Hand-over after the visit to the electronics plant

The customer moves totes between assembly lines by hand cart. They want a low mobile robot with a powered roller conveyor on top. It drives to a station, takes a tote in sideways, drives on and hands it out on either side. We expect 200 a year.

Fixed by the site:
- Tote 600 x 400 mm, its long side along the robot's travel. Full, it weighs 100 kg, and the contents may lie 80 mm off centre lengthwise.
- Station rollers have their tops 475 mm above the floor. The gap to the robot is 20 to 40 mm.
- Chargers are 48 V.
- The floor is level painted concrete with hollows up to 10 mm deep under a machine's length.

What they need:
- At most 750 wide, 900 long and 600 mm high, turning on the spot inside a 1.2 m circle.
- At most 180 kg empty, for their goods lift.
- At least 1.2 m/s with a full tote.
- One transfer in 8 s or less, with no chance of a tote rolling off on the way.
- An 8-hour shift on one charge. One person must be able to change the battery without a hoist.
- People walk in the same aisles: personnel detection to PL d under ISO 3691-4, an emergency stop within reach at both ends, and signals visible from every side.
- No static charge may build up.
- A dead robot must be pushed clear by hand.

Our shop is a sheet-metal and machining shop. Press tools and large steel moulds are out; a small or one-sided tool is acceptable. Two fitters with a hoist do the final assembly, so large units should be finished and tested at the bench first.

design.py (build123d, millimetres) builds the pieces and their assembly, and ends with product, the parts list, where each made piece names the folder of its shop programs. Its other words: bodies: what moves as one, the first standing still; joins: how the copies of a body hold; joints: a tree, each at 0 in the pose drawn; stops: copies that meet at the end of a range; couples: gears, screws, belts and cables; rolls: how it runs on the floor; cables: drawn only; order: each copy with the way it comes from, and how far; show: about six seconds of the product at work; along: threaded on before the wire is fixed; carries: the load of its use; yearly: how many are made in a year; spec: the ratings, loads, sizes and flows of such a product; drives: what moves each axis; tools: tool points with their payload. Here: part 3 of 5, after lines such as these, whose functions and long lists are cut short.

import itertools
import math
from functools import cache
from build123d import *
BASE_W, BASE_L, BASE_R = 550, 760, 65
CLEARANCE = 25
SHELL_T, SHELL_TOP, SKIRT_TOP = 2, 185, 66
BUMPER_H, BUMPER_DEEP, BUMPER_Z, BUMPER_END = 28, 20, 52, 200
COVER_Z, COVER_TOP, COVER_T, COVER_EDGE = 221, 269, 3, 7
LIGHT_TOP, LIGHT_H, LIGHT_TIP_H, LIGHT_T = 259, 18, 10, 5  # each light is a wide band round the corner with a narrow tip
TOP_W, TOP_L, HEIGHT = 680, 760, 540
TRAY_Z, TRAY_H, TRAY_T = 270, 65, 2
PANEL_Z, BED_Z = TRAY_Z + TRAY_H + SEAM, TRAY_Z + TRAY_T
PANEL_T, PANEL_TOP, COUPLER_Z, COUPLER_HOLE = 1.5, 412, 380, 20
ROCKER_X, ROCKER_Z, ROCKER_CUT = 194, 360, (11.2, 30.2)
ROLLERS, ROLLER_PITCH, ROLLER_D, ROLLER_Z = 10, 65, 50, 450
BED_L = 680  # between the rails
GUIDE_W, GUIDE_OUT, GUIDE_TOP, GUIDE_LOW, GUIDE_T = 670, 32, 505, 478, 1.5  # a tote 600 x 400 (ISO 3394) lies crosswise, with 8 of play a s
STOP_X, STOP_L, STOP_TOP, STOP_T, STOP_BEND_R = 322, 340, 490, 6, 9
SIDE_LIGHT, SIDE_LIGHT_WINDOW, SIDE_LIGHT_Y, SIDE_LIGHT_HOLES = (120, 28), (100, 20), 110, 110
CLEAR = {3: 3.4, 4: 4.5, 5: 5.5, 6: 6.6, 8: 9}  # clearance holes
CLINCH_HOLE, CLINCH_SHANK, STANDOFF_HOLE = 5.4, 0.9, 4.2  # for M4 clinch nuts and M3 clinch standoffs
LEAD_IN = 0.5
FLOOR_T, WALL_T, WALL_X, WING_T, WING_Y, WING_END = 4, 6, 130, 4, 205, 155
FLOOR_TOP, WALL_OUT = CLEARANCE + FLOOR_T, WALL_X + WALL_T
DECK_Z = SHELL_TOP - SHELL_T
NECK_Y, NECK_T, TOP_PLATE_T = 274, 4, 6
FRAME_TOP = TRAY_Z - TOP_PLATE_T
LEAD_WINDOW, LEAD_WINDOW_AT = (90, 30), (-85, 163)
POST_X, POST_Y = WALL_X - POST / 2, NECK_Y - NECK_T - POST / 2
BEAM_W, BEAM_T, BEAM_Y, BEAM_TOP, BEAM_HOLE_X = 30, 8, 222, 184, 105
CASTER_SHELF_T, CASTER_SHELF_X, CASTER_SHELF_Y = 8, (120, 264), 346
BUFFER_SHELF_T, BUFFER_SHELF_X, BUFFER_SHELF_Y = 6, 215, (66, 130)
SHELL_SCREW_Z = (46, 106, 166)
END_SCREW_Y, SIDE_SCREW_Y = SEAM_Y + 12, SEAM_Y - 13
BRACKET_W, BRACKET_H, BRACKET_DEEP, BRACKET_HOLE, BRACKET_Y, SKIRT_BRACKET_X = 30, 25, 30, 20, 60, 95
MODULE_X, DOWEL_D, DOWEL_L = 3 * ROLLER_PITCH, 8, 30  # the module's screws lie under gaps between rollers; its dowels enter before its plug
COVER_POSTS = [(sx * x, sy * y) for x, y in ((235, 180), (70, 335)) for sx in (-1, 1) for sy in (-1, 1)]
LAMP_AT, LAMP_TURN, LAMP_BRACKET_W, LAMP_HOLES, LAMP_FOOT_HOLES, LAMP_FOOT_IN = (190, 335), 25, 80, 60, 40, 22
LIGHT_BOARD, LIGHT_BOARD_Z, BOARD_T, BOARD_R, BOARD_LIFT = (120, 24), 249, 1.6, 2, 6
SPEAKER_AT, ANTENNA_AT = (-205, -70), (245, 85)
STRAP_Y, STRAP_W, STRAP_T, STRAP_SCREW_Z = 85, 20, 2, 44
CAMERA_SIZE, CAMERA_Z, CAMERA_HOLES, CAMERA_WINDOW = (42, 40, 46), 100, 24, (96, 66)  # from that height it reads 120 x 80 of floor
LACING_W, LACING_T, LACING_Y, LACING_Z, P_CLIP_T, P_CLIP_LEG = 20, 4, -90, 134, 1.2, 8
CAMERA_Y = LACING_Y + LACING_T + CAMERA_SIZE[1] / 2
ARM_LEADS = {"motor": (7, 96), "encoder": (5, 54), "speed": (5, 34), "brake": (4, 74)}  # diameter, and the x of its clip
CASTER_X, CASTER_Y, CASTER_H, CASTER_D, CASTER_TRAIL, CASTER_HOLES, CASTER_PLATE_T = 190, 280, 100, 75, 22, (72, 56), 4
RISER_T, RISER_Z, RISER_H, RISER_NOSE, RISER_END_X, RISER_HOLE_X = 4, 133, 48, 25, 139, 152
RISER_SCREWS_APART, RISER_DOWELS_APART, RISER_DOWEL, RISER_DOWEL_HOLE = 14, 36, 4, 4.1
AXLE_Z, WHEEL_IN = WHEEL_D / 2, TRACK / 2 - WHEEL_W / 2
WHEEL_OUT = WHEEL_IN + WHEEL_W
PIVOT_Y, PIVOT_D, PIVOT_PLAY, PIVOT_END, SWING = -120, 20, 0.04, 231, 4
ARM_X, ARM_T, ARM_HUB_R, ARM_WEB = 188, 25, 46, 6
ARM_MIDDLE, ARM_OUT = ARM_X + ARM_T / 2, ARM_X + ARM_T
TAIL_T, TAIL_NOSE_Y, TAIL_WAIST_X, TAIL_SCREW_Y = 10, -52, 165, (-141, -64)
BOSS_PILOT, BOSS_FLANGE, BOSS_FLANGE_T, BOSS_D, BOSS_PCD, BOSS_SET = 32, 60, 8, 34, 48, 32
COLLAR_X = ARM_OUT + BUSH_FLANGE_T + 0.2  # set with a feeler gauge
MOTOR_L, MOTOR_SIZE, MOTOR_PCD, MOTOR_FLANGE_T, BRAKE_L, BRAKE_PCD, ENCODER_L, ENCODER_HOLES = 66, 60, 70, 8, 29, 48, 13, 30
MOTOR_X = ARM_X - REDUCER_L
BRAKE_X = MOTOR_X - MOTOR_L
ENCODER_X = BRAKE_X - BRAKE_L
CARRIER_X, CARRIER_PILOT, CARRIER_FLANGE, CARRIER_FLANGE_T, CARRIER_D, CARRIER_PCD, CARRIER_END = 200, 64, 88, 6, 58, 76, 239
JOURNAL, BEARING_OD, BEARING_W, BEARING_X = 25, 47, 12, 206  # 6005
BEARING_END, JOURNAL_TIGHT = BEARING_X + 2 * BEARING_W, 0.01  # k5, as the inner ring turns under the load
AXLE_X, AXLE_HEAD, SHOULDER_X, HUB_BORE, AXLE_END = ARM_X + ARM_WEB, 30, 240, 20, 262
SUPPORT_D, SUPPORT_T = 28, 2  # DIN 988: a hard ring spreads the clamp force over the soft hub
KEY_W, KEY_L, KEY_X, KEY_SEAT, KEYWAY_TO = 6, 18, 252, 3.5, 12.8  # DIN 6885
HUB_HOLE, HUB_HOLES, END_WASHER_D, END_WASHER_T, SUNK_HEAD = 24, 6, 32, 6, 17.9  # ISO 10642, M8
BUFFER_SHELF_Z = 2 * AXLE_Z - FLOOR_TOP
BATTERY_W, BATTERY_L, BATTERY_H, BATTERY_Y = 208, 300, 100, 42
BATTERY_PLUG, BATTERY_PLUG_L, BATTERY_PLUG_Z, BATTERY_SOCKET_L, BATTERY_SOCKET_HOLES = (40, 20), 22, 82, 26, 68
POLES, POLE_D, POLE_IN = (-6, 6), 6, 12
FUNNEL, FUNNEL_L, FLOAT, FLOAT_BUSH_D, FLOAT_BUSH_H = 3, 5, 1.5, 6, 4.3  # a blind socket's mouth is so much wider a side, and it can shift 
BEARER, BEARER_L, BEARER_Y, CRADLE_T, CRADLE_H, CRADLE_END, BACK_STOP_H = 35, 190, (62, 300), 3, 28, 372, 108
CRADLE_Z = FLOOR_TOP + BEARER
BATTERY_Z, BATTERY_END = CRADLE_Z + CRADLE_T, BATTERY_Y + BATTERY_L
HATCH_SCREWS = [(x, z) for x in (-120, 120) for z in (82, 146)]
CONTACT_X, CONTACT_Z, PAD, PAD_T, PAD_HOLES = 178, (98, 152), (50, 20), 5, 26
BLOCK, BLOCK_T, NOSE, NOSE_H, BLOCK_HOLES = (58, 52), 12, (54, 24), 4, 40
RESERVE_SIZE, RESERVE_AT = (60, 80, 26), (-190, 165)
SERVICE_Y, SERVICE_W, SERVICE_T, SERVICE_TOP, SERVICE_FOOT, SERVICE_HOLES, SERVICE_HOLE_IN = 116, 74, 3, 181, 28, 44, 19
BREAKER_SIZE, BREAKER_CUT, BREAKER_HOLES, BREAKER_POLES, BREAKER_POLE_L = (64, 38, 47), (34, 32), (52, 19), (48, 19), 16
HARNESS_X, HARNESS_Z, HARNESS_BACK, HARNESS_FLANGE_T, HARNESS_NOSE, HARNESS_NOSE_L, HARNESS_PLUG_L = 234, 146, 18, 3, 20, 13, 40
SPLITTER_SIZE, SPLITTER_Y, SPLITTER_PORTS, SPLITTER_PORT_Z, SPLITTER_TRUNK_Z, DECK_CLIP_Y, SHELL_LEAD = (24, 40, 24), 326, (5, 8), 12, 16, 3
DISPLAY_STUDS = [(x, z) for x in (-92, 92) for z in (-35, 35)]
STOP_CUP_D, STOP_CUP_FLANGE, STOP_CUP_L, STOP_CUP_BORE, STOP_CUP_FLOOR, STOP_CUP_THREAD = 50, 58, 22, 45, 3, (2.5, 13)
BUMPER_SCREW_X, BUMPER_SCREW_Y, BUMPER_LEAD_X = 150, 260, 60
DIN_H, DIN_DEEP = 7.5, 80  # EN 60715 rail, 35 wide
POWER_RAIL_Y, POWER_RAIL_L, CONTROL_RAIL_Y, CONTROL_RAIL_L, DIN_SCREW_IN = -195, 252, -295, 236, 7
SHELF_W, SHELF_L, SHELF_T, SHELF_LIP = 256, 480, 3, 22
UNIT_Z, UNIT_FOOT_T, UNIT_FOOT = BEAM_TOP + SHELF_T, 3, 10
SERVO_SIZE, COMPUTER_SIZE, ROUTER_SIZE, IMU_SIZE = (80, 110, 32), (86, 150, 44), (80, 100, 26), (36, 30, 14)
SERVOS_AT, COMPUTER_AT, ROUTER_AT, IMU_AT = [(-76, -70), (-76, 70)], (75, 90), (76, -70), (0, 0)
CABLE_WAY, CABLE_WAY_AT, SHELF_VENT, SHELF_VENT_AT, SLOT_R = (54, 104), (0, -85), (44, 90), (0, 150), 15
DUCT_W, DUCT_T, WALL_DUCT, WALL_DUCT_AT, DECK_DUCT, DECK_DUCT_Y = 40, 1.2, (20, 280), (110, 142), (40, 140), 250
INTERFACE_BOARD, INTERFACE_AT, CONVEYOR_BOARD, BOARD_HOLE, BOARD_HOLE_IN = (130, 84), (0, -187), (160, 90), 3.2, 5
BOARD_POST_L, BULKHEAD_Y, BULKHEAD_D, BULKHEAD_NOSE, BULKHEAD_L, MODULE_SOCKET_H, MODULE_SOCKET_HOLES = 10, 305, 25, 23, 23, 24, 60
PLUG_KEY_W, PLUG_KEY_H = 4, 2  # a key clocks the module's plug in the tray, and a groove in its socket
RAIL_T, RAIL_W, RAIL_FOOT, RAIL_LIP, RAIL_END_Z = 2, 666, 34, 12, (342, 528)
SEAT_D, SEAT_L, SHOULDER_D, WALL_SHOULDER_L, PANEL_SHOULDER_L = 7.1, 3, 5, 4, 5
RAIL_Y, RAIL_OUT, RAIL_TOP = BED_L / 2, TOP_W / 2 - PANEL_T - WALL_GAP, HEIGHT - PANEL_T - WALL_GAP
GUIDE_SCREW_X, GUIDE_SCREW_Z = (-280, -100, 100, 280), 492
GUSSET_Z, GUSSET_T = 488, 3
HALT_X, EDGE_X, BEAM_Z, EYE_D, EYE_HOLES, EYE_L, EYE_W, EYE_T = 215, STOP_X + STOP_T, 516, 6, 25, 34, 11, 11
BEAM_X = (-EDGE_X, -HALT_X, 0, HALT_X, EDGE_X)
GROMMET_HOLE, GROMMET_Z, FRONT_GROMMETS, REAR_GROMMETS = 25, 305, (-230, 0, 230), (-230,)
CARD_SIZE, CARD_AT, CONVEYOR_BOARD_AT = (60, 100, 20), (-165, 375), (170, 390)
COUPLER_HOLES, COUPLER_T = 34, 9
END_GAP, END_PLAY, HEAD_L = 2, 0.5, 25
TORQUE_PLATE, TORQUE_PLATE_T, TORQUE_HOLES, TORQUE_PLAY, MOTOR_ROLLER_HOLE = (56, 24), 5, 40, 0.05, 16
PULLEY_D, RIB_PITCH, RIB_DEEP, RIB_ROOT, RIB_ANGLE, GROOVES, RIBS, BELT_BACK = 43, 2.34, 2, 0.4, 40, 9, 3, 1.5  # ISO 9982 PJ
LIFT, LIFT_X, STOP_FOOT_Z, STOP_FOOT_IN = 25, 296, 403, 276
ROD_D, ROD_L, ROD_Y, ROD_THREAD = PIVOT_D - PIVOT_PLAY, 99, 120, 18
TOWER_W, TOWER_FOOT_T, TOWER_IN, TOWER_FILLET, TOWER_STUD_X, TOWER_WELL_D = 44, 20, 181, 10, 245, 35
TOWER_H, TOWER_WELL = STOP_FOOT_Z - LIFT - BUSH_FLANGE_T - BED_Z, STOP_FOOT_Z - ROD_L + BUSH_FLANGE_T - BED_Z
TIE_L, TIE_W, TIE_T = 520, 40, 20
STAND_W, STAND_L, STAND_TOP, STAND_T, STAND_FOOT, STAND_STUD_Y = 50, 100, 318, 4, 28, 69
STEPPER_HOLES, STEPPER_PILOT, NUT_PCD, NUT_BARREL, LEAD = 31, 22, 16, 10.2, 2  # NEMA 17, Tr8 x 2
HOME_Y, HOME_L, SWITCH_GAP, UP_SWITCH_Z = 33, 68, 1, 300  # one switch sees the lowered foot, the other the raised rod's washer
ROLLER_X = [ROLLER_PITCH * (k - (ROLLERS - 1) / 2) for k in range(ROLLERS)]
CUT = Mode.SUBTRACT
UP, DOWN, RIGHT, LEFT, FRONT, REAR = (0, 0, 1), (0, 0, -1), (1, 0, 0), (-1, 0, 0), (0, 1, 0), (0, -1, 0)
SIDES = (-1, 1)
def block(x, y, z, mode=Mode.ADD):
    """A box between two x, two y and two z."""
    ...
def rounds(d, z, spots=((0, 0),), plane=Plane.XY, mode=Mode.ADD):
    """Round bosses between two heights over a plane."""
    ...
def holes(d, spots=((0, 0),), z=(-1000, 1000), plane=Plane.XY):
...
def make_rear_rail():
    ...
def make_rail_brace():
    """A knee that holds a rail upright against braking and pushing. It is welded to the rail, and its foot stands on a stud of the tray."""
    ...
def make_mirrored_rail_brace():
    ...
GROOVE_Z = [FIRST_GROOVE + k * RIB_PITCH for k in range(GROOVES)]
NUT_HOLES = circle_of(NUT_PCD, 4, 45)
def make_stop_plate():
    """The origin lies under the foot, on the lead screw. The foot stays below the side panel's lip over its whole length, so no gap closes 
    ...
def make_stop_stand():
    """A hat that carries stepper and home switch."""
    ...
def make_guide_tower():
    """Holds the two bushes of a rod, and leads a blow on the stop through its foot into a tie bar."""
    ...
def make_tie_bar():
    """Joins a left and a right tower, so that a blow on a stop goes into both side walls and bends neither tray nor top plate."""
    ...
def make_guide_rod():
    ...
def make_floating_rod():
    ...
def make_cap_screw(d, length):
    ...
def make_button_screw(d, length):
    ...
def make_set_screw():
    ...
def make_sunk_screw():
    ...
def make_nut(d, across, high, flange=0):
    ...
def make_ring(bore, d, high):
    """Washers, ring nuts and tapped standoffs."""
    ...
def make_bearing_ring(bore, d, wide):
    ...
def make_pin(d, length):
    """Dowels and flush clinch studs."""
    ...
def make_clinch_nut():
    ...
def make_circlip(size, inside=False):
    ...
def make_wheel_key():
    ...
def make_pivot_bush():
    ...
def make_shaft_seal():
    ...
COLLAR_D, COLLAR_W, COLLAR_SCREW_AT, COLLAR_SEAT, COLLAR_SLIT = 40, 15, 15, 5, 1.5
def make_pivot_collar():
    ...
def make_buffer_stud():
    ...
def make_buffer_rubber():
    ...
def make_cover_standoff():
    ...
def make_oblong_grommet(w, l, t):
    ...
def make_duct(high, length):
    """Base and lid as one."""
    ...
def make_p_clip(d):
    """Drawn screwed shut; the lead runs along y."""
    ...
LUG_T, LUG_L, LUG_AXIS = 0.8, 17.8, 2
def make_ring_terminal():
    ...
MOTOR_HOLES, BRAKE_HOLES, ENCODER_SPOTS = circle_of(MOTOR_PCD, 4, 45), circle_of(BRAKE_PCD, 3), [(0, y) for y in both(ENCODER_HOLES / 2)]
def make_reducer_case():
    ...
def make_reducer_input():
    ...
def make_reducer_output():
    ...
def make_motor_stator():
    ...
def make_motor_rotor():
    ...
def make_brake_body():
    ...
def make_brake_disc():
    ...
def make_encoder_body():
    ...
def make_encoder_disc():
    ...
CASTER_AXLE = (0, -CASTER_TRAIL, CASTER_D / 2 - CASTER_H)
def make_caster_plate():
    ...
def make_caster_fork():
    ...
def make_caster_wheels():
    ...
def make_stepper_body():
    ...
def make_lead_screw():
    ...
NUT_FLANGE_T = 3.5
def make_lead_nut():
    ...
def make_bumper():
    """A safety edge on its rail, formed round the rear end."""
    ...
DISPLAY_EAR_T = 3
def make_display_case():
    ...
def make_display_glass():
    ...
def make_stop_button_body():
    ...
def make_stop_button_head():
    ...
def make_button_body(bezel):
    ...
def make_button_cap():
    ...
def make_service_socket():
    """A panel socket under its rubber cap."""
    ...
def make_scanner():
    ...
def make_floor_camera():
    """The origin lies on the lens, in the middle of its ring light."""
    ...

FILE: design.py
@cache
def make_battery():
    with BuildPart() as pack:
        block(both(BATTERY_W / 2), (0, BATTERY_L), (0, BATTERY_H))
        fillet(pack.edges(), 5)
        block(both(55), (BATTERY_L, BATTERY_L + 28), (58, 72))  # handle
        block(both(45), (BATTERY_L, BATTERY_L + 20), (58, 72), CUT)
        pad(*BATTERY_PLUG, (0, BATTERY_PLUG_L), at=(0, BATTERY_PLUG_Z), plane=Plane.XZ)
        chamfer(pack.edges().group_by(Axis.Y)[0], 1)
        holes(POLE_D, [(x, BATTERY_PLUG_Z) for x in POLES], (BATTERY_PLUG_L - POLE_IN - 1, BATTERY_PLUG_L), Plane.XZ)
    return pack.part


@cache
def make_battery_socket():
    """The pack plugs itself in as it slides home."""
    w, h = BATTERY_PLUG
    with BuildPart() as socket:
        pad(BATTERY_SOCKET_HOLES + 16, h + 14, (0, UNIT_FOOT_T), 3)
        pad(w + 12, h + 12, (0, BATTERY_SOCKET_L), 2)
        pad(w + 0.4, h + 0.4, (0, BATTERY_PLUG_L - CRADLE_T + 1), mode=CUT)
        for z, wider in ((0, 2 * FUNNEL), (FUNNEL_L, 0)):
            with BuildSketch(Plane.XY.offset(z)):
                Rectangle(w + 0.4 + wider, h + 0.4 + wider)
        loft(mode=CUT)
        holes(FLOAT_BUSH_D + 2 * FLOAT, SOCKET_SPOTS)
        holes(POLE_D, [(x, 0) for x in POLES])
    return socket.part


@cache
def make_module_socket():
    """Hangs under the top plate; the conveyor plugs itself in as it sinks on its dowels."""
    bore, deep = BULKHEAD_NOSE + 0.4, BULKHEAD_L - TRAY_T - TOP_PLATE_T
    with BuildPart() as socket:
        pad(MODULE_SOCKET_HOLES + 16, 44, (0, UNIT_FOOT_T), 3)
        pad(36, 36, (0, MODULE_SOCKET_H), 2)
        revolve(half_section((0, 0), (bore + 2 * FUNNEL, 0), (bore, FUNNEL_L), (bore, deep), (0, deep)), Axis.Z, mode=CUT)
        rib = PLUG_KEY_W / 2 - 0.3
        with BuildSketch(Plane.XZ.offset(bore / 2 + 1)):  # a pointed rib finds the plug's groove before the pins meet
            Polygon((-rib, deep), (-rib, FUNNEL_L + 3), (0, FUNNEL_L), (rib, FUNNEL_L + 3), (rib, deep), align=None)
        extrude(amount=PLUG_KEY_H + 1, dir=FRONT)
        holes(FLOAT_BUSH_D + 2 * FLOAT, MODULE_SOCKET_SPOTS)
    return socket.part


@cache
def make_float_bush():
    """Takes the screw's force, and leaves the socket free to shift under its head."""
    with BuildPart() as bush:
        rounds(FLOAT_BUSH_D, (0, FLOAT_BUSH_H))
        rounds(2 * FLOAT_BUSH_D + 1, (UNIT_FOOT_T + 0.1, FLOAT_BUSH_H))
        holes(4.2)
    return bush.part


@cache
def make_din_rail(length):
    with BuildPart() as hat:
        fold([(-17.5, DIN_H - 0.5), (-13, DIN_H - 0.5), (-13, 0.5), (13, 0.5), (13, DIN_H - 0.5), (17.5, DIN_H - 0.5)], 1, Plane.YZ, both(length / 2), 0.8)
        holes(CLEAR[4], [(x, 0) for x in both(length / 2 - DIN_SCREW_IN)])
    return hat.part


DIN_SHOULDER, DIN_TERMINAL_Y, DIN_TERMINAL_TOP = 44, 31, 49
# Width, height and terminals on each shoulder
FEED_CASE, FUSE_CASE, CONTACTOR_CASE, RELAY_CASE, TERMINALS_CASE = (18, 56, 1), (18, 62, 1), (36, 78, 3), (18, 66, 2), (26, 48, 3)
CONVERTER_24_CASE, CONVERTER_12_CASE, SAFETY_CASE = (68, 70, 3), (36, 56, 2), (80, 75, 8)
END_CLAMP_CASE = (8, 28, 0)


def rail_clip(wide):
    block(both(wide), both(17.5), (-1, 0), CUT)
    block(both(wide), both(16.7), (-4, 0), CUT)


@cache
def make_end_clamp():
    wide, high, _ = END_CLAMP_CASE
    with BuildPart() as clamp:
        pad(wide, 45, (-4, high), 1)
        rail_clip(wide)
    return clamp.part


@cache
def make_switchgear(wide, high, terminals, lever=False):
    """A unit that clips on the rail, with a row of terminals on each shoulder."""
    with BuildPart() as unit:
        pad(wide, DIN_DEEP, (-4, DIN_SHOULDER), 1)
        pad(wide, 45, (DIN_SHOULDER, high), 1)
        rail_clip(wide)
        for x in in_row(terminals, wide / terminals):
            for y in both(DIN_TERMINAL_Y):
                pad(wide / terminals - 2, 12, (DIN_SHOULDER, DIN_TERMINAL_TOP), 1, (x, y))
        if lever:
            block(both(wide / 2 - 3), (2, 9), (high, high + 9))
    return unit.part


@cache
def make_feed_terminal():
    """Takes the two main leads; its comb busbar feeds the three fuses beside it."""
    wide = FEED_CASE[0]
    with BuildPart() as feed:
        add(make_switchgear(*FEED_CASE))
        block((1 - wide / 2, wide / 2 + 3 * FUSE_CASE[0] - 1), (-DIN_TERMINAL_Y - 5, 5 - DIN_TERMINAL_Y), (DIN_TERMINAL_TOP, DIN_TERMINAL_TOP + 6))
    return feed.part


PLUG_H, PLUG_IN = 6, 10
# Size, plugs, their pitch and the edge that they stand on
SERVO_CASE, COMPUTER_CASE, ROUTER_CASE = (SERVO_SIZE, 6, 18, 1), (COMPUTER_SIZE, 9, 16, -1), (ROUTER_SIZE, 7, 13, -1)
IMU_CASE, RESERVE_CASE, CARD_PLUGS = (IMU_SIZE, 1, 15, 0), (RESERVE_SIZE, 2, 30, 0), in_row(3, 30)


@cache
def make_unit(size, plugs, pitch, edge, fins=False):
    """A boxed unit on two feet, with a row of keyed plugs along one edge of its top."""
    w, l, h = size
    with BuildPart() as unit:
        pad(w, l + 2 * UNIT_FOOT, (0, UNIT_FOOT_T), 3)
        pad(w, l, (0, h), 3)
        for y in in_row(plugs, pitch):
            pad(12, min(pitch - 3, 12), (h, h + PLUG_H), 1, (edge * (w / 2 - PLUG_IN), y))
        for x in in_row(7, 7) if fins else ():
            block((x - edge * 10 - 2, x - edge * 10 + 2), both(l), (h - 9, h), CUT)
        holes(CLEAR[4], unit_holes(size) if edge else foot_holes(size))
    return unit.part

@cache
def make_roller_card():
    """Its plugs stand on one side, as the wall is shallow."""
    w, _, h = CARD_SIZE
    with BuildPart() as card:
        add(make_unit(CARD_SIZE, 0, 0, 1))
        for y in CARD_PLUGS:
            pad(12, 12, (w / 2, w / 2 + PLUG_H), 1, (y, h / 2), Plane.YZ)
    return card.part


@cache
def make_speaker():
    with BuildPart() as speaker:
        revolve(half_section((44, 0), (50, 0), (50, 4), (28, 10), (28, 17), (0, 17), (0, 6), (20, 6)), Axis.Z)
    return speaker.part


@cache
def make_antenna():
    with BuildPart() as antenna:
        pad(20, 100, (0, 12), 8)
    return antenna.part


@cache
def make_bulkhead():
    """The conveyor's plug, with a hood whose leads leave toward the front wall."""
    with BuildPart() as connector:
        hexagon(32, (0, 4))
        revolve(half_section((0, -BULKHEAD_L), (BULKHEAD_NOSE, -BULKHEAD_L, 1), (BULKHEAD_NOSE, -9), (BULKHEAD_D, -9), (BULKHEAD_D, 22), (0, 22)), Axis.Z)
        pad(28, 28, (20, 46), 3)
        block(both(PLUG_KEY_W / 2), (0, BULKHEAD_D / 2 + PLUG_KEY_H), (0.2 - TRAY_T, 0))  # key
        block(both(PLUG_KEY_W / 2), (BULKHEAD_NOSE / 2 - PLUG_KEY_H, BULKHEAD_D), (-BULKHEAD_L, -9), CUT)  # groove
    return connector.part


@cache
def make_harness_socket():
    """Sits in a wing."""
    with BuildPart() as socket:
        rounds(BULKHEAD_D, (-HARNESS_BACK, 0))
        rounds(32, (0, HARNESS_FLANGE_T))
        rounds(HARNESS_NOSE, (HARNESS_FLANGE_T, HARNESS_NOSE_L))
    return socket.part


@cache
def make_harness_plug():
    """Its ring screws on the socket's nose."""
    ring_from, ring_to = HARNESS_FLANGE_T + 2, HARNESS_NOSE_L + 8
    with BuildPart() as plug:
        revolve(half_section((0, HARNESS_NOSE_L), (HARNESS_NOSE, HARNESS_NOSE_L), (HARNESS_NOSE, ring_from, LEAD_IN), (26, ring_from, LEAD_IN), (26, ring_to, 1),
                             (HARNESS_NOSE, ring_to), (14, HARNESS_PLUG_L), (0, HARNESS_PLUG_L)), Axis.Z)
    return plug.part


@cache
def make_harness_splitter():
    """Hangs under a deck plate, and gathers the leads of that shell into one trunk."""
    w, _, _ = SPLITTER_SIZE
    with BuildPart() as splitter:
        add(make_unit(SPLITTER_SIZE, 0, 0, 0))
        rounds(7, (-w / 2 - PLUG_H, 0), [(y, SPLITTER_PORT_Z) for y in in_row(*SPLITTER_PORTS)], Plane.YZ)
    return splitter.part


BREAKER_TERMINALS = corners_of(*BREAKER_POLES)


@cache
def make_breaker():
    """The origin lies on the service panel's face. A padlock through the two cheeks locks it off."""
    w, l, deep = BREAKER_SIZE
    cut_w, cut_l = (side - 0.6 for side in BREAKER_CUT)
    back = -SERVICE_T - deep
    with BuildPart() as breaker:
        pad(w, l, (back, -SERVICE_T), 2)
        pad(cut_w, cut_l, (-SERVICE_T, 0), 2)
        block((3, 10), both(cut_l / 2 - 5), (0, 12))  # handle
        for y in both(cut_l / 2 - 2):
            pad(cut_w - 6, 3, (0, 14), at=(0, y))
        holes(6.5, [(0, 8)], plane=Plane.XZ)
        rounds(12, (back - BREAKER_POLE_L, back), BREAKER_TERMINALS)  # lugs in their boots
        holes(3, corners_of(*BREAKER_HOLES), (-SERVICE_T - 7, 0))
    return breaker.part


@cache
def make_home_switch():
    with BuildPart() as sensor:
        revolve(half_section((0, 0), (8, 0, LEAD_IN), (8, HOME_L, LEAD_IN), (0, HOME_L)), Axis.Z)
    return sensor.part


@cache
def make_photocell():
    with BuildPart() as sensor:
        pad(EYE_L, EYE_W, (0, EYE_T), 2)
        rounds(EYE_D - 0.4, (-1, 0))
        holes(CLEAR[3], [(x, 0) for x in both(EYE_HOLES / 2)])
    return sensor.part


@cache
def make_reflector():
    with BuildPart() as reflector:
        pad(EYE_W, 20, (0, 0.4), 2)
    return reflector.part


@cache
def make_coupler():
    """Optical link to the station, behind the side panel's window."""
    with BuildPart() as coupler:
        pad(44, 28, (-COUPLER_T, 0), 3)
        rounds(COUPLER_HOLE - 0.4, (0, PANEL_T))
        holes(3, [(x, 0) for x in both(COUPLER_HOLES / 2)], (-7, 0))
    return coupler.part


@cache
def make_side_light():
    """Sits behind the side panel, with its lens flush in the panel's window."""
    with BuildPart() as light:
        pad(*SIDE_LIGHT, (-COUPLER_T, 0), 3)
        pad(SIDE_LIGHT_WINDOW[0] - 0.4, SIDE_LIGHT_WINDOW[1] - 0.4, (0, PANEL_T), SIDE_LIGHT_WINDOW[1])
        holes(3, [(x, 0) for x in both(SIDE_LIGHT_HOLES / 2)], (-7, 0))
    return light.part


# ---------------------------------------------------------------- Places of the small parts

def on(places, spots, z=0, turn=Location()):
    """The spots at height z on each of the places."""
    return [at * Pos(x, y, z) * turn for at in places for x, y in spots]


def on_rail(y, *cases):
    """Units side by side between two end clamps."""
    widths = [case[0] for case in (END_CLAMP_CASE, *cases, END_CLAMP_CASE)]
    return [Pos(sum(widths[:k]) + (wide - sum(widths)) / 2, y, FLOOR_TOP + DIN_H) for k, wide in enumerate(widths)]


HERE, MIDDLE, OVER = [Location()], [(0, 0)], Rot(180, 0, 0)
along = lambda places, z, turn=Location(): on(places, MIDDLE, z, turn)
BRAKES, ENCODERS = along(DRIVES, BRAKE_X, OVER), along(DRIVES, ENCODER_X, OVER)
SIDE_FACES = [at * facing((BASE_W / 2, 0, 0), RIGHT) for at in HANDS]
FRONT_FACE = TURNED * rear_face(0, 0)
RAIL_BACKS = [at * facing((0, RAIL_BACK, 0), FRONT, LEFT) for at in ENDS]
POWER_ROW = on_rail(POWER_RAIL_Y, CONTACTOR_CASE, RELAY_CASE, CONTACTOR_CASE, CONVERTER_24_CASE, CONVERTER_12_CASE, RELAY_CASE)
CONTROL_ROW = on_rail(CONTROL_RAIL_Y, FEED_CASE, *[FUSE_CASE] * 4, TERMINALS_CASE, SAFETY_CASE)  # right behind the rear shell
CHARGE_CONTACTOR, PRECHARGE, DRIVE_CONTACTOR, CONVERTER_24, CONVERTER_12, CONVEYOR_CONTACTOR = POWER_ROW[1:-1]
FEED, CHARGE_FUSE, DRIVE_FUSE, CONVERTER_FUSE, CONVEYOR_FUSE, TERMINALS, SAFETY = CONTROL_ROW[1:-1]
END_CLAMPS = [row[k] for row in (POWER_ROW, CONTROL_ROW) for k in (0, -1)]
BUFFERS = [*along(TOES, FLOOR_TOP), *along(TOES, BUFFER_SHELF_Z, OVER)]
COLLARS = [facing((side * COLLAR_X, PIVOT_Y, AXLE_Z), (side, 0, 0), (0, side, 0)) for side in SIDES]
WALL_DUCTS = [facing((side * WALL_X, *WALL_DUCT_AT), (-side, 0, 0), UP) for side in SIDES]
DECK_DUCTS = [at * Pos(x, DECK_DUCT_Y, BED_Z) for at, row in zip(ENDS, (FRONT_GROMMETS, REAR_GROMMETS)) for x in row if x]
PIVOT_BUSHES = [at * end for at in PIVOTS for end in (Pos(0, 0, ARM_X) * OVER, Pos(0, 0, ARM_OUT))]
BOSSES = [facing((side * WALL_X, PIVOT_Y, AXLE_Z), (side, 0, 0), UP) for side in SIDES]
WHEEL_BEARINGS = [at * Pos(0, 0, BEARING_X + k * BEARING_W) for at in DRIVES for k in (0, 1)]
TUBES = along(ROLLER_PLACES, BED_L - END_GAP, OVER)
ROD_BUSHES = [at * end for at in TOWERS for end in (Pos(0, 0, TOWER_WELL) * OVER, Pos(0, 0, TOWER_H))]
BELTS = [facing((x, RAIL_Y - END_GAP - GROOVE_Z[RIBS + 2 if k % 2 else 1], ROLLER_Z), FRONT) for k, x in enumerate(ROLLER_X[:-1])]
STEPPERS = along(STANDS, STAND_TOP - STAND_T)
GROMMETS = [at * facing((x, RAIL_BACK, GROMMET_Z), FRONT) for at, row in zip(ENDS, (FRONT_GROMMETS, REAR_GROMMETS)) for x in row]
EYES = [facing((x, RAIL_BACK, BEAM_Z), FRONT, UP) for x in BEAM_X]
GUSSETS = [at * end for at in ENDS for end in (Pos(0, 0, GUSSET_Z), Pos(0, 0, GUSSET_Z + GUSSET_T) * Rot(0, 180, 0))]
WALL_GROMMETS = [facing((side * WALL_OUT, *LEAD_WINDOW_AT), (side, 0, 0)) for side in SIDES]
ROCKER = facing((ROCKER_X, -TOP_L / 2, ROCKER_Z), REAR)
STRAP = facing((WALL_OUT, STRAP_Y, STRAP_SCREW_Z), RIGHT)
HOME_SWITCHES = on(STANDS, [(0, HOME_Y)], STOP_FOOT_Z - LIFT - SWITCH_GAP - HOME_L)
UP_SWITCH_NUTS = [at * facing((0, TOWER_W / 2, UP_SWITCH_Z - BED_Z), FRONT) for at in TOWERS[1::2]]
UP_SWITCHES = along(UP_SWITCH_NUTS, (END_WASHER_D - TOWER_W) / 2 + SWITCH_GAP)
CAMERA = Pos(0, CAMERA_Y, CAMERA_Z)

CASTER_SCREWS = on(CASTERS, corners_of(*CASTER_HOLES), -CASTER_PLATE_T, OVER)
BOSS_SCREWS = on(BOSSES, BOSS_HOLES, WALL_T + BOSS_FLANGE_T)
SET_SCREWS = [at * facing(((PIVOT_D - PIVOT_PLAY) / 2 + 8, 0, BOSS_SET), RIGHT) for at in BOSSES]
COLLAR_SCREWS = [at * facing((COLLAR_SCREW_AT, COLLAR_SEAT, COLLAR_W / 2), FRONT) for at in COLLARS]
P_CLIP_SCREWS = along(P_CLIP_FEET, 2 * P_CLIP_T)
REDUCER_SCREWS = on(DRIVES, REDUCER_HOLES, ARM_X + ARM_WEB)
MOTOR_SCREWS = on(DRIVES, MOTOR_HOLES, MOTOR_X - MOTOR_FLANGE_T, OVER)
BRAKE_SCREWS, ENCODER_SCREWS = on(BRAKES, BRAKE_HOLES, BRAKE_L), on(ENCODERS, ENCODER_SPOTS, ENCODER_L)
CARRIER_SCREWS = on(DRIVES, CARRIER_HOLES, ARM_OUT + CARRIER_FLANGE_T)
AXLE_SCREWS = along(DRIVES, WHEEL_OUT + END_WASHER_T)
TAIL_SCREWS = on(HERE, [(side * ARM_MIDDLE, y) for side in SIDES for y in TAIL_SCREW_Y], CASTER_H + TAIL_T)
SCANNER_SCREWS = on([at * SCANNER_SIDE for at in HANDS], SCANNER_SPOTS, RISER_T)
RISER_SCREWS = on(RISER_FACES, [(u, 0) for u in both(RISER_SCREWS_APART / 2)], RISER_T)
RISER_DOWELS = on(RISER_FACES, [(u, 0) for u in both(RISER_DOWELS_APART / 2)], -WING_T)
CAMERA_SCREWS = on([facing((0, LACING_Y, LACING_Z), REAR)], CAMERA_SPOTS)
RESERVE_SCREWS = on([RESERVE], foot_holes(RESERVE_SIZE), UNIT_FOOT_T)
RAIL_SCREWS = on(HERE, DIN_SCREWS, FLOOR_TOP + 1)
RETAINER_NUTS, RETAINER_SCREWS = on(HERE, RETAINER_SPOTS, CRADLE_Z, OVER), on(HERE, RETAINER_SPOTS, BATTERY_Z + CRADLE_T)
POLE_L = BATTERY_SOCKET_L + CRADLE_T - BATTERY_PLUG_L + POLE_IN
SOCKET_STUDS, SOCKET_BUSHES, SOCKET_NUTS = (on([BATTERY_SOCKET], SOCKET_SPOTS, z) for z in (-CRADLE_T, 0, FLOAT_BUSH_H))
MODULE_BUSHES, MODULE_SOCKET_SCREWS = (on([MODULE_SOCKET], MODULE_SOCKET_SPOTS, z) for z in (0, FLOAT_BUSH_H))
SHELF_SCREWS = on(HERE, corners_of(2 * BEAM_HOLE_X, 2 * BEAM_Y), UNIT_Z)
UNIT_NUTS, UNIT_SCREWS = on(HERE, UNIT_HOLES, BEAM_TOP, OVER), on(HERE, UNIT_HOLES, UNIT_Z + UNIT_FOOT_T)
CARD_STUDS, CARD_NUTS = (on([CARD], unit_holes(CARD_SIZE), z) for z in (-RAIL_T, UNIT_FOOT_T))
TORQUE_STUDS, TORQUE_NUTS = (on([TORQUE], TORQUE_SPOTS, z) for z in (-RAIL_T, TORQUE_PLATE_T))

LIGHT_STANDOFFS = on(LIGHT_BOARDS, [(x, 0) for x in both(LAMP_HOLES / 2)], -BOARD_LIFT)
BOARD_STANDOFFS, CONVEYOR_STANDOFFS = on(HERE, board_holes(INTERFACE_BOARD, INTERFACE_AT), BEAM_TOP), on([CONVEYOR_BOARD_FOOT], CONVEYOR_HOLES)
CONVEYOR_SCREWS = along(CONVEYOR_STANDOFFS, BOARD_LIFT + BOARD_T)
BOARD_SCREWS = [*along(LIGHT_STANDOFFS, BOARD_LIFT + BOARD_T), *along(BOARD_STANDOFFS, BOARD_POST_L + BOARD_T)]
BUMPER_SCREWS = [at * place for at in ENDS for side in SIDES for place in (facing((side * BUMPER_SCREW_X, SHELL_T - BASE_L / 2, BUMPER_Z), FRONT),
                                                                           facing((side * (BASE_W / 2 - SHELL_T), -BUMPER_SCREW_Y, BUMPER_Z), (-side, 0, 0)))]
SHELL_SCREWS = on(SIDE_FACES, [*((y, z) for y in both(END_SCREW_Y) for z in SHELL_SCREW_Z), *((y, z) for y in both(SIDE_SCREW_Y) for z in SHELL_SCREW_Z[::2])])
DECK_NUTS, DECK_SCREWS = on(BRACKETS, [(0, BRACKET_HOLE)], -SHELL_T, OVER), on(BRACKETS, [(0, BRACKET_HOLE)], SHELL_T)
SKIRT_NUTS, SKIRT_SCREWS = on(SKIRT_BRACKETS, [(0, BRACKET_HOLE)], -SHELL_T, OVER), on(SKIRT_BRACKETS, [(0, BRACKET_HOLE)], FLOOR_T)
HATCH_NUTS, HATCH_BOLTS = on([FRONT_FACE], HATCH_SCREWS, -SHELL_T, OVER), on([FRONT_FACE], HATCH_SCREWS, SHELL_T)
DISPLAY_PINS, DISPLAY_NUTS = on([DISPLAY], DISPLAY_STUDS, SHELL_T, OVER), on([DISPLAY], DISPLAY_STUDS, -DISPLAY_EAR_T, OVER)
BUTTON_NUTS = [*along([RESET, SOCKET], -SHELL_T, OVER), *along([RELEASE, CHARGE_SOCKET], -SERVICE_T, OVER), *along(STOP_BUTTONS, -STOP_CUP_FLOOR, OVER),
               *along([POWER], -COVER_T, OVER), *along(UPPER_STOPS, -PANEL_T, OVER)]
SERVICE_NUTS, SERVICE_SCREWS = along(SERVICE_FEET, SERVICE_T), along(SERVICE_FEET, -FLOOR_T, OVER)
BREAKER_SCREWS, HARNESS_NUTS = on([BREAKER], corners_of(*BREAKER_HOLES)), along(HARNESSES, -WING_T, OVER)
DECK_PINS = along(DECK_STUDS, -SHELL_T)
DECK_STUD_NUTS = [at * Pos(0, 0, z) for at, z in zip(DECK_STUDS, (UNIT_FOOT_T, UNIT_FOOT_T, 2 * P_CLIP_T) * 2)]
NECK_SCREW, NECK_NUT = (clip_foot(NECK_CLIP, SHELL_LEAD) * at for at in (Pos(0, 0, -NECK_T) * OVER, Pos(0, 0, 2 * P_CLIP_T)))
PAD_STUD_L, NUT_M5 = 32, (5, 8, 4.7)
PAD_STUDS, PAD_NUTS = (on(CONTACTS, [(x, 0) for x in both(PAD_HOLES / 2)], z, OVER) for z in (NOSE_H + PAD_T, -BLOCK_T))
LUGS = along(PAD_NUTS[::2], NUT_M5[2], TURNED)  # between two nuts, so that the joint doesn't rest on the plastic
LUG_NUTS = along(LUGS, LUG_T)
BLOCK_SCREWS = on(CONTACTS, [(0, y) for y in both(BLOCK_HOLES / 2)], SHELL_T)
LAMP_SCREWS = on(LAMPS, spots_of(LAMP_FOOT), -SHELL_T, OVER)
COVER_STANDOFFS, COVER_SCREWS = on(HERE, COVER_POSTS, FRAME_TOP, OVER), on(HERE, COVER_POSTS, COVER_Z, OVER)
TOP_SCREWS, MODULE_SCREWS = on(HERE, corners_of(2 * POST_X, 2 * POST_Y), TRAY_Z), on(TOWERS, [TOWER_SCREW], TOWER_FOOT_T + TIE_T)
STUDS, LONG_STUDS = on(HERE, TRAY_STUDS, TRAY_Z), on(HERE, TOWER_STUDS, TRAY_Z)
STUD_NUTS = [*on(HERE, TRAY_STUDS[:12], BED_Z + RAIL_T), *on(HERE, TRAY_STUDS[12:], BED_Z + STAND_T), *on(TOWERS, [TOWER_STUD], TOWER_FOOT_T + TIE_T)]
STEPPER_SCREWS = on(STANDS, corners_of(STEPPER_HOLES, STEPPER_HOLES), STAND_TOP)
ROD_SPOTS = [(0, y) for y in both(ROD_Y)]
ROD_SCREWS, NUT_SCREWS = on(STANDS, ROD_SPOTS, STOP_FOOT_Z + STOP_T), on(STANDS, NUT_HOLES, STOP_FOOT_Z - NUT_FLANGE_T, OVER)
ROD_WASHERS = on(STANDS, ROD_SPOTS, STOP_FOOT_Z - ROD_L, OVER)
FOOT_SCREWS = along(ROD_WASHERS, END_WASHER_T)
GUIDE_SCREWS = on(RAIL_BACKS, [(x, GUIDE_SCREW_Z) for x in GUIDE_SCREW_X])
GUIDE_NUTS = [*along(GUIDE_SCREWS[:4], -RAIL_T - 2 * GUIDE_T, OVER), *along(GUIDE_SCREWS[4:], -RAIL_T - GUIDE_T, OVER)]  # the front ones sit in the belt guard
PANEL_SCREWS = on(RAIL_BACKS[::-1], [(-x, z) for x, z in PANEL_SPOTS])
PANEL_SEATS, PANEL_NUTS = along(PANEL_SCREWS, -RAIL_T - SEAT_L), on(RAIL_BACKS, PANEL_SPOTS, -RAIL_T - SEAT_L, OVER)
WALL_SCREWS = [at * facing((TOP_W / 2, *spot), RIGHT) for at in ENDS for spot in WALL_SPOTS]
WALL_SEATS, WALL_NUTS = along(WALL_SCREWS, -PANEL_T - SEAT_L), [at * facing((RAIL_T - RAIL_OUT, *spot), RIGHT) for at in ENDS for spot in WALL_SPOTS]
PANEL_SHOULDERS, WALL_SHOULDERS = (along(nuts, -CLINCH_SHANK, OVER) for nuts in (PANEL_NUTS, WALL_NUTS))
COUPLER_SCREWS = on(COUPLERS, [(x, 0) for x in both(COUPLER_HOLES / 2)], PANEL_T)
SIDE_LIGHT_SCREWS = on(SIDE_LIGHTS, [(x, 0) for x in both(SIDE_LIGHT_HOLES / 2)], PANEL_T)
EYE_STUDS, EYE_NUTS = (on(EYES, [(x, 0) for x in both(EYE_HOLES / 2)], z) for z in (-RAIL_T, EYE_T))


if __name__ == "__main__":
    assembly = Compound(children=[
        Pos(0, 0, CLEARANCE) * make_floor_plate(),  # Floor plate-1
        *[Plane.YZ.offset(x).location * make_side_wall() for x in (-WALL_OUT, WALL_X)],  # Side wall
        *[at * make_wing() for at in quarters(FLOOR_TOP, DECK_Z - FLOOR_TOP)[2:]],  # Wing
        *[at * make_rear_wing() for at in quarters(FLOOR_TOP, DECK_Z - FLOOR_TOP)[:2]],  # Rear wing
        *[at * make_caster_shelf() for at in quarters(CASTER_H, CASTER_SHELF_T)[2:]],  # Caster shelf
        *[at * facing((0, NECK_T - NECK_Y, DECK_Z), REAR) * make_neck_plate() for at in ENDS],  # Neck plate
        *[Pos(0, y, BEAM_TOP - BEAM_T) * make_cross_beam() for y in both(BEAM_Y)],  # Cross beam
        *[at * make_corner_post() for at in on(HERE, corners_of(2 * POST_X, 2 * POST_Y), FRAME_TOP)],  # Corner post
        *[at * make_buffer_shelf() for at in quarters(BUFFER_SHELF_Z, BUFFER_SHELF_T)[2:]],  # Buffer shelf
        *[at * make_bumper_stay() for at in STAYS],  # Bumper stay
        facing((0, LACING_Y + LACING_T, LACING_Z), REAR) * make_lacing_bar(),  # Lacing bar-1
        *[Pos(0, y, FLOOR_TOP + BEARER / 2) * make_bearer() for y in BEARER_Y],  # Bearer
        Pos(0, 0, CRADLE_Z) * make_battery_tray(),  # Battery tray-1
        STRAP * make_static_strap(),  # Static strap-1
        STRAP * Pos(0, 0, STRAP_T) * make_ring(4.3, 12, 1),  # Strap washer-1
        STRAP * Pos(0, 0, STRAP_T + 1) * make_button_screw(4, 8),  # Strap screw-1
        *[at * make_duct(*WALL_DUCT) for at in WALL_DUCTS],  # Wall duct
        *[at * make_oblong_grommet(*LEAD_WINDOW, WALL_T) for at in WALL_GROMMETS],  # Wall grommet
        *[at * make_harness_socket() for at in HARNESSES],  # Harness socket
        *[at * make_nut(BULKHEAD_D, 30, 5) for at in HARNESS_NUTS],  # Harness nut
        *[at * make_harness_plug() for at in HARNESSES],  # Harness plug

        *[at * make_caster_plate() for at in CASTERS],  # Caster plate
        *[at * make_caster_fork() for at in CASTERS],  # Caster fork
        *[at * facing(CASTER_AXLE, RIGHT) * make_caster_wheels() for at in CASTERS],  # Caster wheels
        *[at * make_cap_screw(8, 12) for at in CASTER_SCREWS],  # Caster screw
        *[at * make_pivot_boss() for at in BOSSES],  # Pivot boss
        *[at * make_cap_screw(6, 16) for at in BOSS_SCREWS],  # Boss screw
        PIVOTS[1] * make_pivot_shaft(),  # Pivot shaft-1
        *[at * make_set_screw() for at in SET_SCREWS],  # Set screw
        *[at * make_pivot_collar() for at in COLLARS],  # Pivot collar
        *[at * make_cap_screw(6, 16) for at in COLLAR_SCREWS],  # Collar screw
        *[at * make_drive_arm() for at in along(DRIVES, ARM_X)],  # Drive arm
        *[at * make_pivot_bush() for at in PIVOT_BUSHES],  # Pivot bush
        *[at * make_caster_tail() for at in TAILS],  # Caster tail
        *[at * make_cap_screw(8, 25) for at in TAIL_SCREWS],  # Tail screw
        *[at * make_reducer_case() for at in along(DRIVES, ARM_X)],  # Reducer case
        *[at * make_reducer_input() for at in along(DRIVES, ARM_X)],  # Reducer input
        *[at * make_reducer_output() for at in along(DRIVES, ARM_X)],  # Reducer output
        *[at * make_cap_screw(5, 16) for at in REDUCER_SCREWS],  # Reducer screw
        *[at * make_motor_stator() for at in along(DRIVES, MOTOR_X)],  # Motor stator
        *[at * make_motor_rotor() for at in along(DRIVES, MOTOR_X)],  # Motor rotor
        *[at * make_cap_screw(5, 16) for at in MOTOR_SCREWS],  # Motor screw
        *[at * make_brake_body() for at in BRAKES],  # Brake body
        *[at * make_brake_disc() for at in BRAKES],  # Brake disc
        *[at * make_cap_screw(3, 35) for at in BRAKE_SCREWS],  # Brake screw
        *[at * make_encoder_body() for at in ENCODERS],  # Encoder body
        *[at * make_encoder_disc() for at in ENCODERS],  # Encoder disc
        *[at * make_cap_screw(3, 16) for at in ENCODER_SCREWS],  # Encoder screw
        *[at * make_bearing_carrier() for at in along(DRIVES, CARRIER_X)],  # Bearing carrier
        *[at * make_cap_screw(6, 20) for at in CARRIER_SCREWS],  # Carrier screw
        *[at * make_bearing_ring(32.1, BEARING_OD, BEARING_W) for at in WHEEL_BEARINGS],  # Wheel bearing outer
        *[at * make_bearing_ring(JOURNAL, 32, BEARING_W) for at in WHEEL_BEARINGS],  # Wheel bearing inner
        *[at * make_circlip(BEARING_OD, True) for at in along(DRIVES, BEARING_X, OVER)],  # Bore circlip
        *[at * make_axle() for at in along(DRIVES, AXLE_X)],  # Axle
        *[at * make_circlip(JOURNAL) for at in along(DRIVES, BEARING_END)],  # Axle circlip
        *[at * make_shaft_seal() for at in along(DRIVES, CARRIER_END, OVER)],  # Shaft seal
        *[at * make_ring(HUB_BORE, SUPPORT_D, SUPPORT_T) for at in along(DRIVES, SHOULDER_X)],  # Support ring
        *[at * facing((HUB_BORE / 2 - KEY_SEAT, 0, KEY_X), RIGHT) * make_wheel_key() for at in DRIVES],  # Wheel key
        *[at * make_wheel_hub() for at in along(DRIVES, WHEEL_IN)],  # Wheel hub
        *[at * make_tyre() for at in along(DRIVES, WHEEL_IN)],  # Tyre
        *[at * make_axle_washer() for at in along(DRIVES, WHEEL_OUT)],  # Axle washer
        *[at * make_sunk_screw() for at in AXLE_SCREWS],  # Axle screw
        *[at * make_buffer_stud() for at in BUFFERS],  # Buffer stud
        *[at * make_buffer_rubber() for at in BUFFERS],  # Buffer rubber
        *[at * make_p_clip(ARM_LEADS["motor"][0]) for at in P_CLIPS["motor"]],  # P-clip 7
        *[at * make_p_clip(ARM_LEADS["encoder"][0]) for at in (*P_CLIPS["encoder"], *P_CLIPS["speed"], *DECK_CLIPS, NECK_CLIP)],  # P-clip 5
        *[at * make_p_clip(ARM_LEADS["brake"][0]) for at in P_CLIPS["brake"]],  # P-clip 4
        *[at * make_button_screw(4, 8) for at in P_CLIP_SCREWS],  # P-clip screw
        NECK_SCREW * make_button_screw(4, 12),  # Neck screw-1
        NECK_NUT * make_nut(4, 7, 3.2),  # Neck nut-1
        *[at * make_scanner_bracket() for at in along(HANDS, RISER_Z)],  # Scanner bracket
        *[at * SCANNER * make_scanner() for at in HANDS],  # Laser scanner
        *[at * make_button_screw(4, 10) for at in SCANNER_SCREWS],  # Scanner screw
        *[at * make_pin(RISER_DOWEL, 8) for at in RISER_DOWELS],  # Scanner dowel
        *[at * make_cap_screw(5, 10) for at in RISER_SCREWS],  # Scanner bracket screw
        CAMERA * make_floor_camera(),  # Floor camera-1
        *[at * make_cap_screw(4, 10) for at in CAMERA_SCREWS],  # Camera screw
        RESERVE * make_unit(*RESERVE_CASE),  # Brake reserve-1
        *[at * make_cap_screw(4, 8) for at in RESERVE_SCREWS],  # Reserve screw
        Pos(0, POWER_RAIL_Y, FLOOR_TOP) * make_din_rail(POWER_RAIL_L),  # Power DIN rail-1
        Pos(0, CONTROL_RAIL_Y, FLOOR_TOP) * make_din_rail(CONTROL_RAIL_L),  # Control DIN rail-1
        *[at * make_button_screw(4, 6) for at in RAIL_SCREWS],  # DIN rail screw
        *[at * make_end_clamp() for at in END_CLAMPS],  # End clamp
        SERVICE * make_service_panel(),  # Service panel-1
        *[at * make_clinch_nut() for at in SERVICE_NUTS],  # Service panel nut
        *[at * make_button_screw(4, 10) for at in SERVICE_SCREWS],  # Service panel screw
        BREAKER * make_breaker(),  # Main breaker-1
        *[at * make_button_screw(3, 8) for at in BREAKER_SCREWS],  # Breaker screw
        FEED * make_feed_terminal(),  # Feed terminal-1
        CHARGE_FUSE * make_switchgear(*FUSE_CASE, True),  # Charge fuse-1
        DRIVE_FUSE * make_switchgear(*FUSE_CASE, True),  # Drive fuse-1
        CONVERTER_FUSE * make_switchgear(*FUSE_CASE, True),  # Converter fuse-1
        CONVEYOR_FUSE * make_switchgear(*FUSE_CASE, True),  # Conveyor fuse-1
        *[at * make_switchgear(*CONTACTOR_CASE) for at in (CHARGE_CONTACTOR, DRIVE_CONTACTOR)],  # Contactor
        CONVEYOR_CONTACTOR * make_switchgear(*RELAY_CASE),  # Conveyor contactor-1
        PRECHARGE * make_switchgear(*RELAY_CASE),  # Precharge unit-1
        TERMINALS * make_switchgear(*TERMINALS_CASE),  # Terminal block-1
        CONVERTER_24 * make_switchgear(*CONVERTER_24_CASE),  # Converter 24 V-1
        CONVERTER_12 * make_switchgear(*CONVERTER_12_CASE),  # Converter 12 V-1
        SAFETY * make_switchgear(*SAFETY_CASE),  # Safety controller-1
        BATTERY_SOCKET * make_battery_socket(),  # Battery socket-1
        *[at * make_pin(POLE_D, POLE_L) for at in on([BATTERY_SOCKET], [(x, 0) for x in POLES], BATTERY_SOCKET_L, OVER)],  # Socket contact
        *[at * make_float_bush() for at in SOCKET_BUSHES],  # Socket bush
        *[at * make_pin(4, 12) for at in SOCKET_STUDS],  # Socket stud
        *[at * make_nut(4, 7, 3.2) for at in SOCKET_NUTS],  # Socket nut
        Pos(0, BATTERY_Y, BATTERY_Z) * make_battery(),  # Battery-1
        Pos(0, BATTERY_END, BATTERY_Z) * make_battery_retainer(),  # Battery retainer-1
        *[at * make_clinch_nut() for at in RETAINER_NUTS],  # Retainer nut
        *[at * make_cap_screw(4, 10) for at in RETAINER_SCREWS],  # Retainer screw
        Pos(0, 0, BEAM_TOP) * make_electronics_shelf(),  # Electronics shelf-1
        Pos(*CABLE_WAY_AT, UNIT_Z) * make_oblong_grommet(*CABLE_WAY, SHELF_T),  # Shelf grommet-1
        *[at * make_cap_screw(5, 10) for at in SHELF_SCREWS],  # Shelf screw
        *[Pos(*at, UNIT_Z) * make_unit(*SERVO_CASE, True) for at in SERVOS_AT],  # Servo drive
        Pos(*COMPUTER_AT, UNIT_Z) * make_unit(*COMPUTER_CASE, True),  # Computer-1
        Pos(*ROUTER_AT, UNIT_Z) * make_unit(*ROUTER_CASE),  # Router-1
        Pos(*IMU_AT, UNIT_Z) * make_unit(*IMU_CASE),  # Inertial unit-1
        *[at * make_clinch_nut() for at in UNIT_NUTS],  # Unit nut
        *[at * make_cap_screw(4, 10) for at in UNIT_SCREWS],  # Unit screw
        INTERFACE * make_interface_board(),  # Interface board-1
        *[at * make_ring(3, STANDOFF_HOLE, BOARD_POST_L) for at in BOARD_STANDOFFS],  # Board standoff
        *[at * make_button_screw(3, 6) for at in BOARD_SCREWS],  # Board screw
        *[at * make_skirt() for at in ENDS],  # Skirt
        *[at * make_shell_bracket() for at in SKIRT_BRACKETS],  # Skirt bracket
        *[at * make_clinch_nut() for at in SKIRT_NUTS],  # Skirt nut
        *[at * make_button_screw(4, 10) for at in SKIRT_SCREWS],  # Skirt screw
        *[at * Pos(0, 0, BUMPER_Z) * make_bumper() for at in ENDS],  # Bumper
        *[at * make_button_screw(4, 8) for at in BUMPER_SCREWS],  # Bumper screw
        Location() * make_rear_shell(),  # Rear shell-1
        TURNED * make_front_shell(),  # Front shell-1
        SIDE_FACES[0] * Pos(0, 0, -SHELL_T) * make_service_shell(),  # Service shell-1
        SIDE_FACES[1] * Pos(0, 0, -SHELL_T) * make_side_shell(),  # Side shell-1
        *[at * make_shell_bracket() for at in BRACKETS],  # Shell bracket
        *[at * make_button_screw(4, 8) for at in SHELL_SCREWS],  # Shell screw
        *[at * Pos(0, 0, DECK_Z) * make_deck_plate() for at in ENDS],  # Deck plate
        *[at * Pos(0, 0, DECK_Z) * make_deck_strip() for at in HANDS],  # Deck strip
        *[at * make_clinch_nut() for at in DECK_NUTS],  # Deck nut
        *[at * make_button_screw(4, 8) for at in DECK_SCREWS],  # Deck screw
        *[at * make_harness_splitter() for at in SPLITTERS],  # Harness splitter
        *[at * make_pin(4, 10) for at in DECK_PINS],  # Deck stud
        *[at * make_nut(4, 7, 3.2) for at in DECK_STUD_NUTS],  # Deck stud nut
        DISPLAY * make_display_case(),  # Display case-1
        DISPLAY * make_display_glass(),  # Display glass-1
        *[at * make_pin(4, 10) for at in DISPLAY_PINS],  # Display stud
        *[at * make_nut(4, 7, 3.2) for at in DISPLAY_NUTS],  # Display nut
        *[at * make_stop_cup() for at in STOP_CUPS],  # Stop cup
        *[at * Rot(0, 0, 30) * make_nut(STOP_CUP_D, 57, 6) for at in along(STOP_CUPS, -SHELL_T, OVER)],  # Stop cup nut
        *[at * make_stop_button_body() for at in (*STOP_BUTTONS, *UPPER_STOPS)],  # Stop button body
        *[at * make_stop_button_head() for at in (*STOP_BUTTONS, *UPPER_STOPS)],  # Stop button head
        RESET * make_button_body(30),  # Reset button body-1
        RESET * make_button_cap(),  # Reset button cap-1
        SOCKET * make_service_socket(),  # Service socket-1
        RELEASE * make_service_socket(),  # Release socket-1
        CHARGE_SOCKET * make_service_socket(),  # Charge socket-1
        *[at * make_ring(22, 28, 4) for at in BUTTON_NUTS],  # Panel nut
        FRONT_FACE * make_hatch(),  # Battery hatch-1
        *[at * make_clinch_nut() for at in HATCH_NUTS],  # Hatch nut
        *[at * make_button_screw(4, 8) for at in HATCH_BOLTS],  # Hatch screw
        *[at * make_contact_block() for at in CONTACTS],  # Contact block
        *[at * make_contact_pad() for at in along(CONTACTS, NOSE_H)],  # Contact pad
        *[at * make_pin(5, PAD_STUD_L) for at in PAD_STUDS],  # Pad stud
        *[at * make_nut(*NUT_M5) for at in PAD_NUTS],  # Pad nut
        *[at * make_ring_terminal() for at in LUGS],  # Ring terminal
        *[at * make_nut(*NUT_M5) for at in LUG_NUTS],  # Terminal nut
        *[at * make_button_screw(4, 12) for at in BLOCK_SCREWS],  # Contact block screw
        Pos(0, 0, FRAME_TOP) * make_top_plate(),  # Top plate-1
        *[at * make_cap_screw(8, 20) for at in TOP_SCREWS],  # Top plate screw
        *[at * make_pin(DOWEL_D, DOWEL_L) for at in on(HERE, DOWEL_SPOTS, FRAME_TOP)],  # Module dowel
        MODULE_SOCKET * make_module_socket(),  # Module socket-1
        *[at * make_float_bush() for at in MODULE_BUSHES],  # Module socket bush
        *[at * make_cap_screw(4, 10) for at in MODULE_SOCKET_SCREWS],  # Module socket screw
        *[at * make_light_bracket() for at in LAMPS],  # Light bracket
        *[at * make_ring(3, STANDOFF_HOLE, BOARD_LIFT) for at in LIGHT_STANDOFFS],  # Light standoff
        *[at * make_light_board() for at in LIGHT_BOARDS],  # Light board
        *[at * make_cap_screw(4, 6) for at in LAMP_SCREWS],  # Light bracket screw
        Location() * make_upper_cover(),  # Upper cover-1
        *[at * make_light_lens() for at in along(HANDS, LIGHT_TOP)],  # Light lens
        *[at * make_mirrored_light_lens() for at in along(HANDS, LIGHT_TOP)],  # Mirrored light lens
        POWER * make_button_body(29),  # Power button body-1
        POWER * make_button_cap(),  # Power button cap-1
        Pos(*SPEAKER_AT, COVER_Z + COVER_T) * make_speaker(),  # Speaker-1
        *[Pos(side * ANTENNA_AT[0], ANTENNA_AT[1], COVER_Z + COVER_T) * make_antenna() for side in SIDES],  # Antenna
        *[at * make_cover_standoff() for at in COVER_STANDOFFS],  # Cover standoff
        *[at * make_button_screw(4, 10) for at in COVER_SCREWS],  # Cover screw
        Pos(0, 0, TRAY_Z) * make_deck_tray(),  # Deck tray-1
        *[at * make_cap_screw(8, 50) for at in MODULE_SCREWS],  # Module screw
        *[at * make_duct(*DECK_DUCT) for at in DECK_DUCTS],  # Deck duct
        *[at * make_pin(6, 14) for at in STUDS],  # Tray stud
        *[at * make_pin(6, 50) for at in LONG_STUDS],  # Tower stud
        *[at * make_nut(6, 10, 6, 14.2) for at in STUD_NUTS],  # Flange nut
        Pos(0, BULKHEAD_Y, BED_Z) * make_bulkhead(),  # Bulkhead connector-1
        Pos(0, BULKHEAD_Y, TRAY_Z) * OVER * make_nut(BULKHEAD_D, 30, 5),  # Bulkhead nut-1
        *[at * make_stop_stand() for at in along(STANDS, BED_Z)],  # Stop stand
        *[at * make_stepper_body() for at in STEPPERS],  # Stepper motor
        *[at * make_lead_screw() for at in STEPPERS],  # Lead screw
        *[at * make_lead_nut() for at in along(STANDS, STOP_FOOT_Z)],  # Lead nut
        *[at * make_cap_screw(3, 8) for at in STEPPER_SCREWS],  # Stepper screw
        *[at * make_guide_tower() for at in TOWERS],  # Guide tower
        *[Pos(0, y, BED_Z + TOWER_FOOT_T) * make_tie_bar() for y in both(ROD_Y)],  # Tie bar
        *[at * make_pivot_bush() for at in ROD_BUSHES],  # Rod bush
        *[at * make_home_switch() for at in HOME_SWITCHES],  # Home switch
        *[at * make_nut(8, 13, 4) for at in on(STANDS, [(0, HOME_Y)], STAND_TOP)],  # Home switch nut
        *[at * make_home_switch() for at in UP_SWITCHES],  # Up switch
        *[at * make_nut(8, 13, 4) for at in UP_SWITCH_NUTS],  # Up switch nut
        *[at * make_stop_plate() for at in along(STANDS, STOP_FOOT_Z)],  # Stop plate
        *[at * make_floating_rod() for at in on(STANDS, ROD_SPOTS[:1], STOP_FOOT_Z)],  # Floating rod
        *[at * make_guide_rod() for at in on(STANDS, ROD_SPOTS[1:], STOP_FOOT_Z)],  # Guide rod
        *[at * make_cap_screw(8, 20) for at in ROD_SCREWS],  # Rod screw
        *[at * make_axle_washer() for at in ROD_WASHERS],  # Rod washer
        *[at * make_sunk_screw() for at in FOOT_SCREWS],  # Rod foot screw
        *[at * make_cap_screw(3, 8) for at in NUT_SCREWS],  # Lead nut screw
        Location() * make_front_rail(),  # Front rail-1
        TURNED * make_rear_rail(),  # Rear rail-1
        *[at * make_rail_brace() for at in ENDS],  # Rail brace
        *[at * make_mirrored_rail_brace() for at in ENDS],  # Mirrored rail brace
        *[at * make_clinch_nut() for at in WALL_NUTS],  # Rail nut
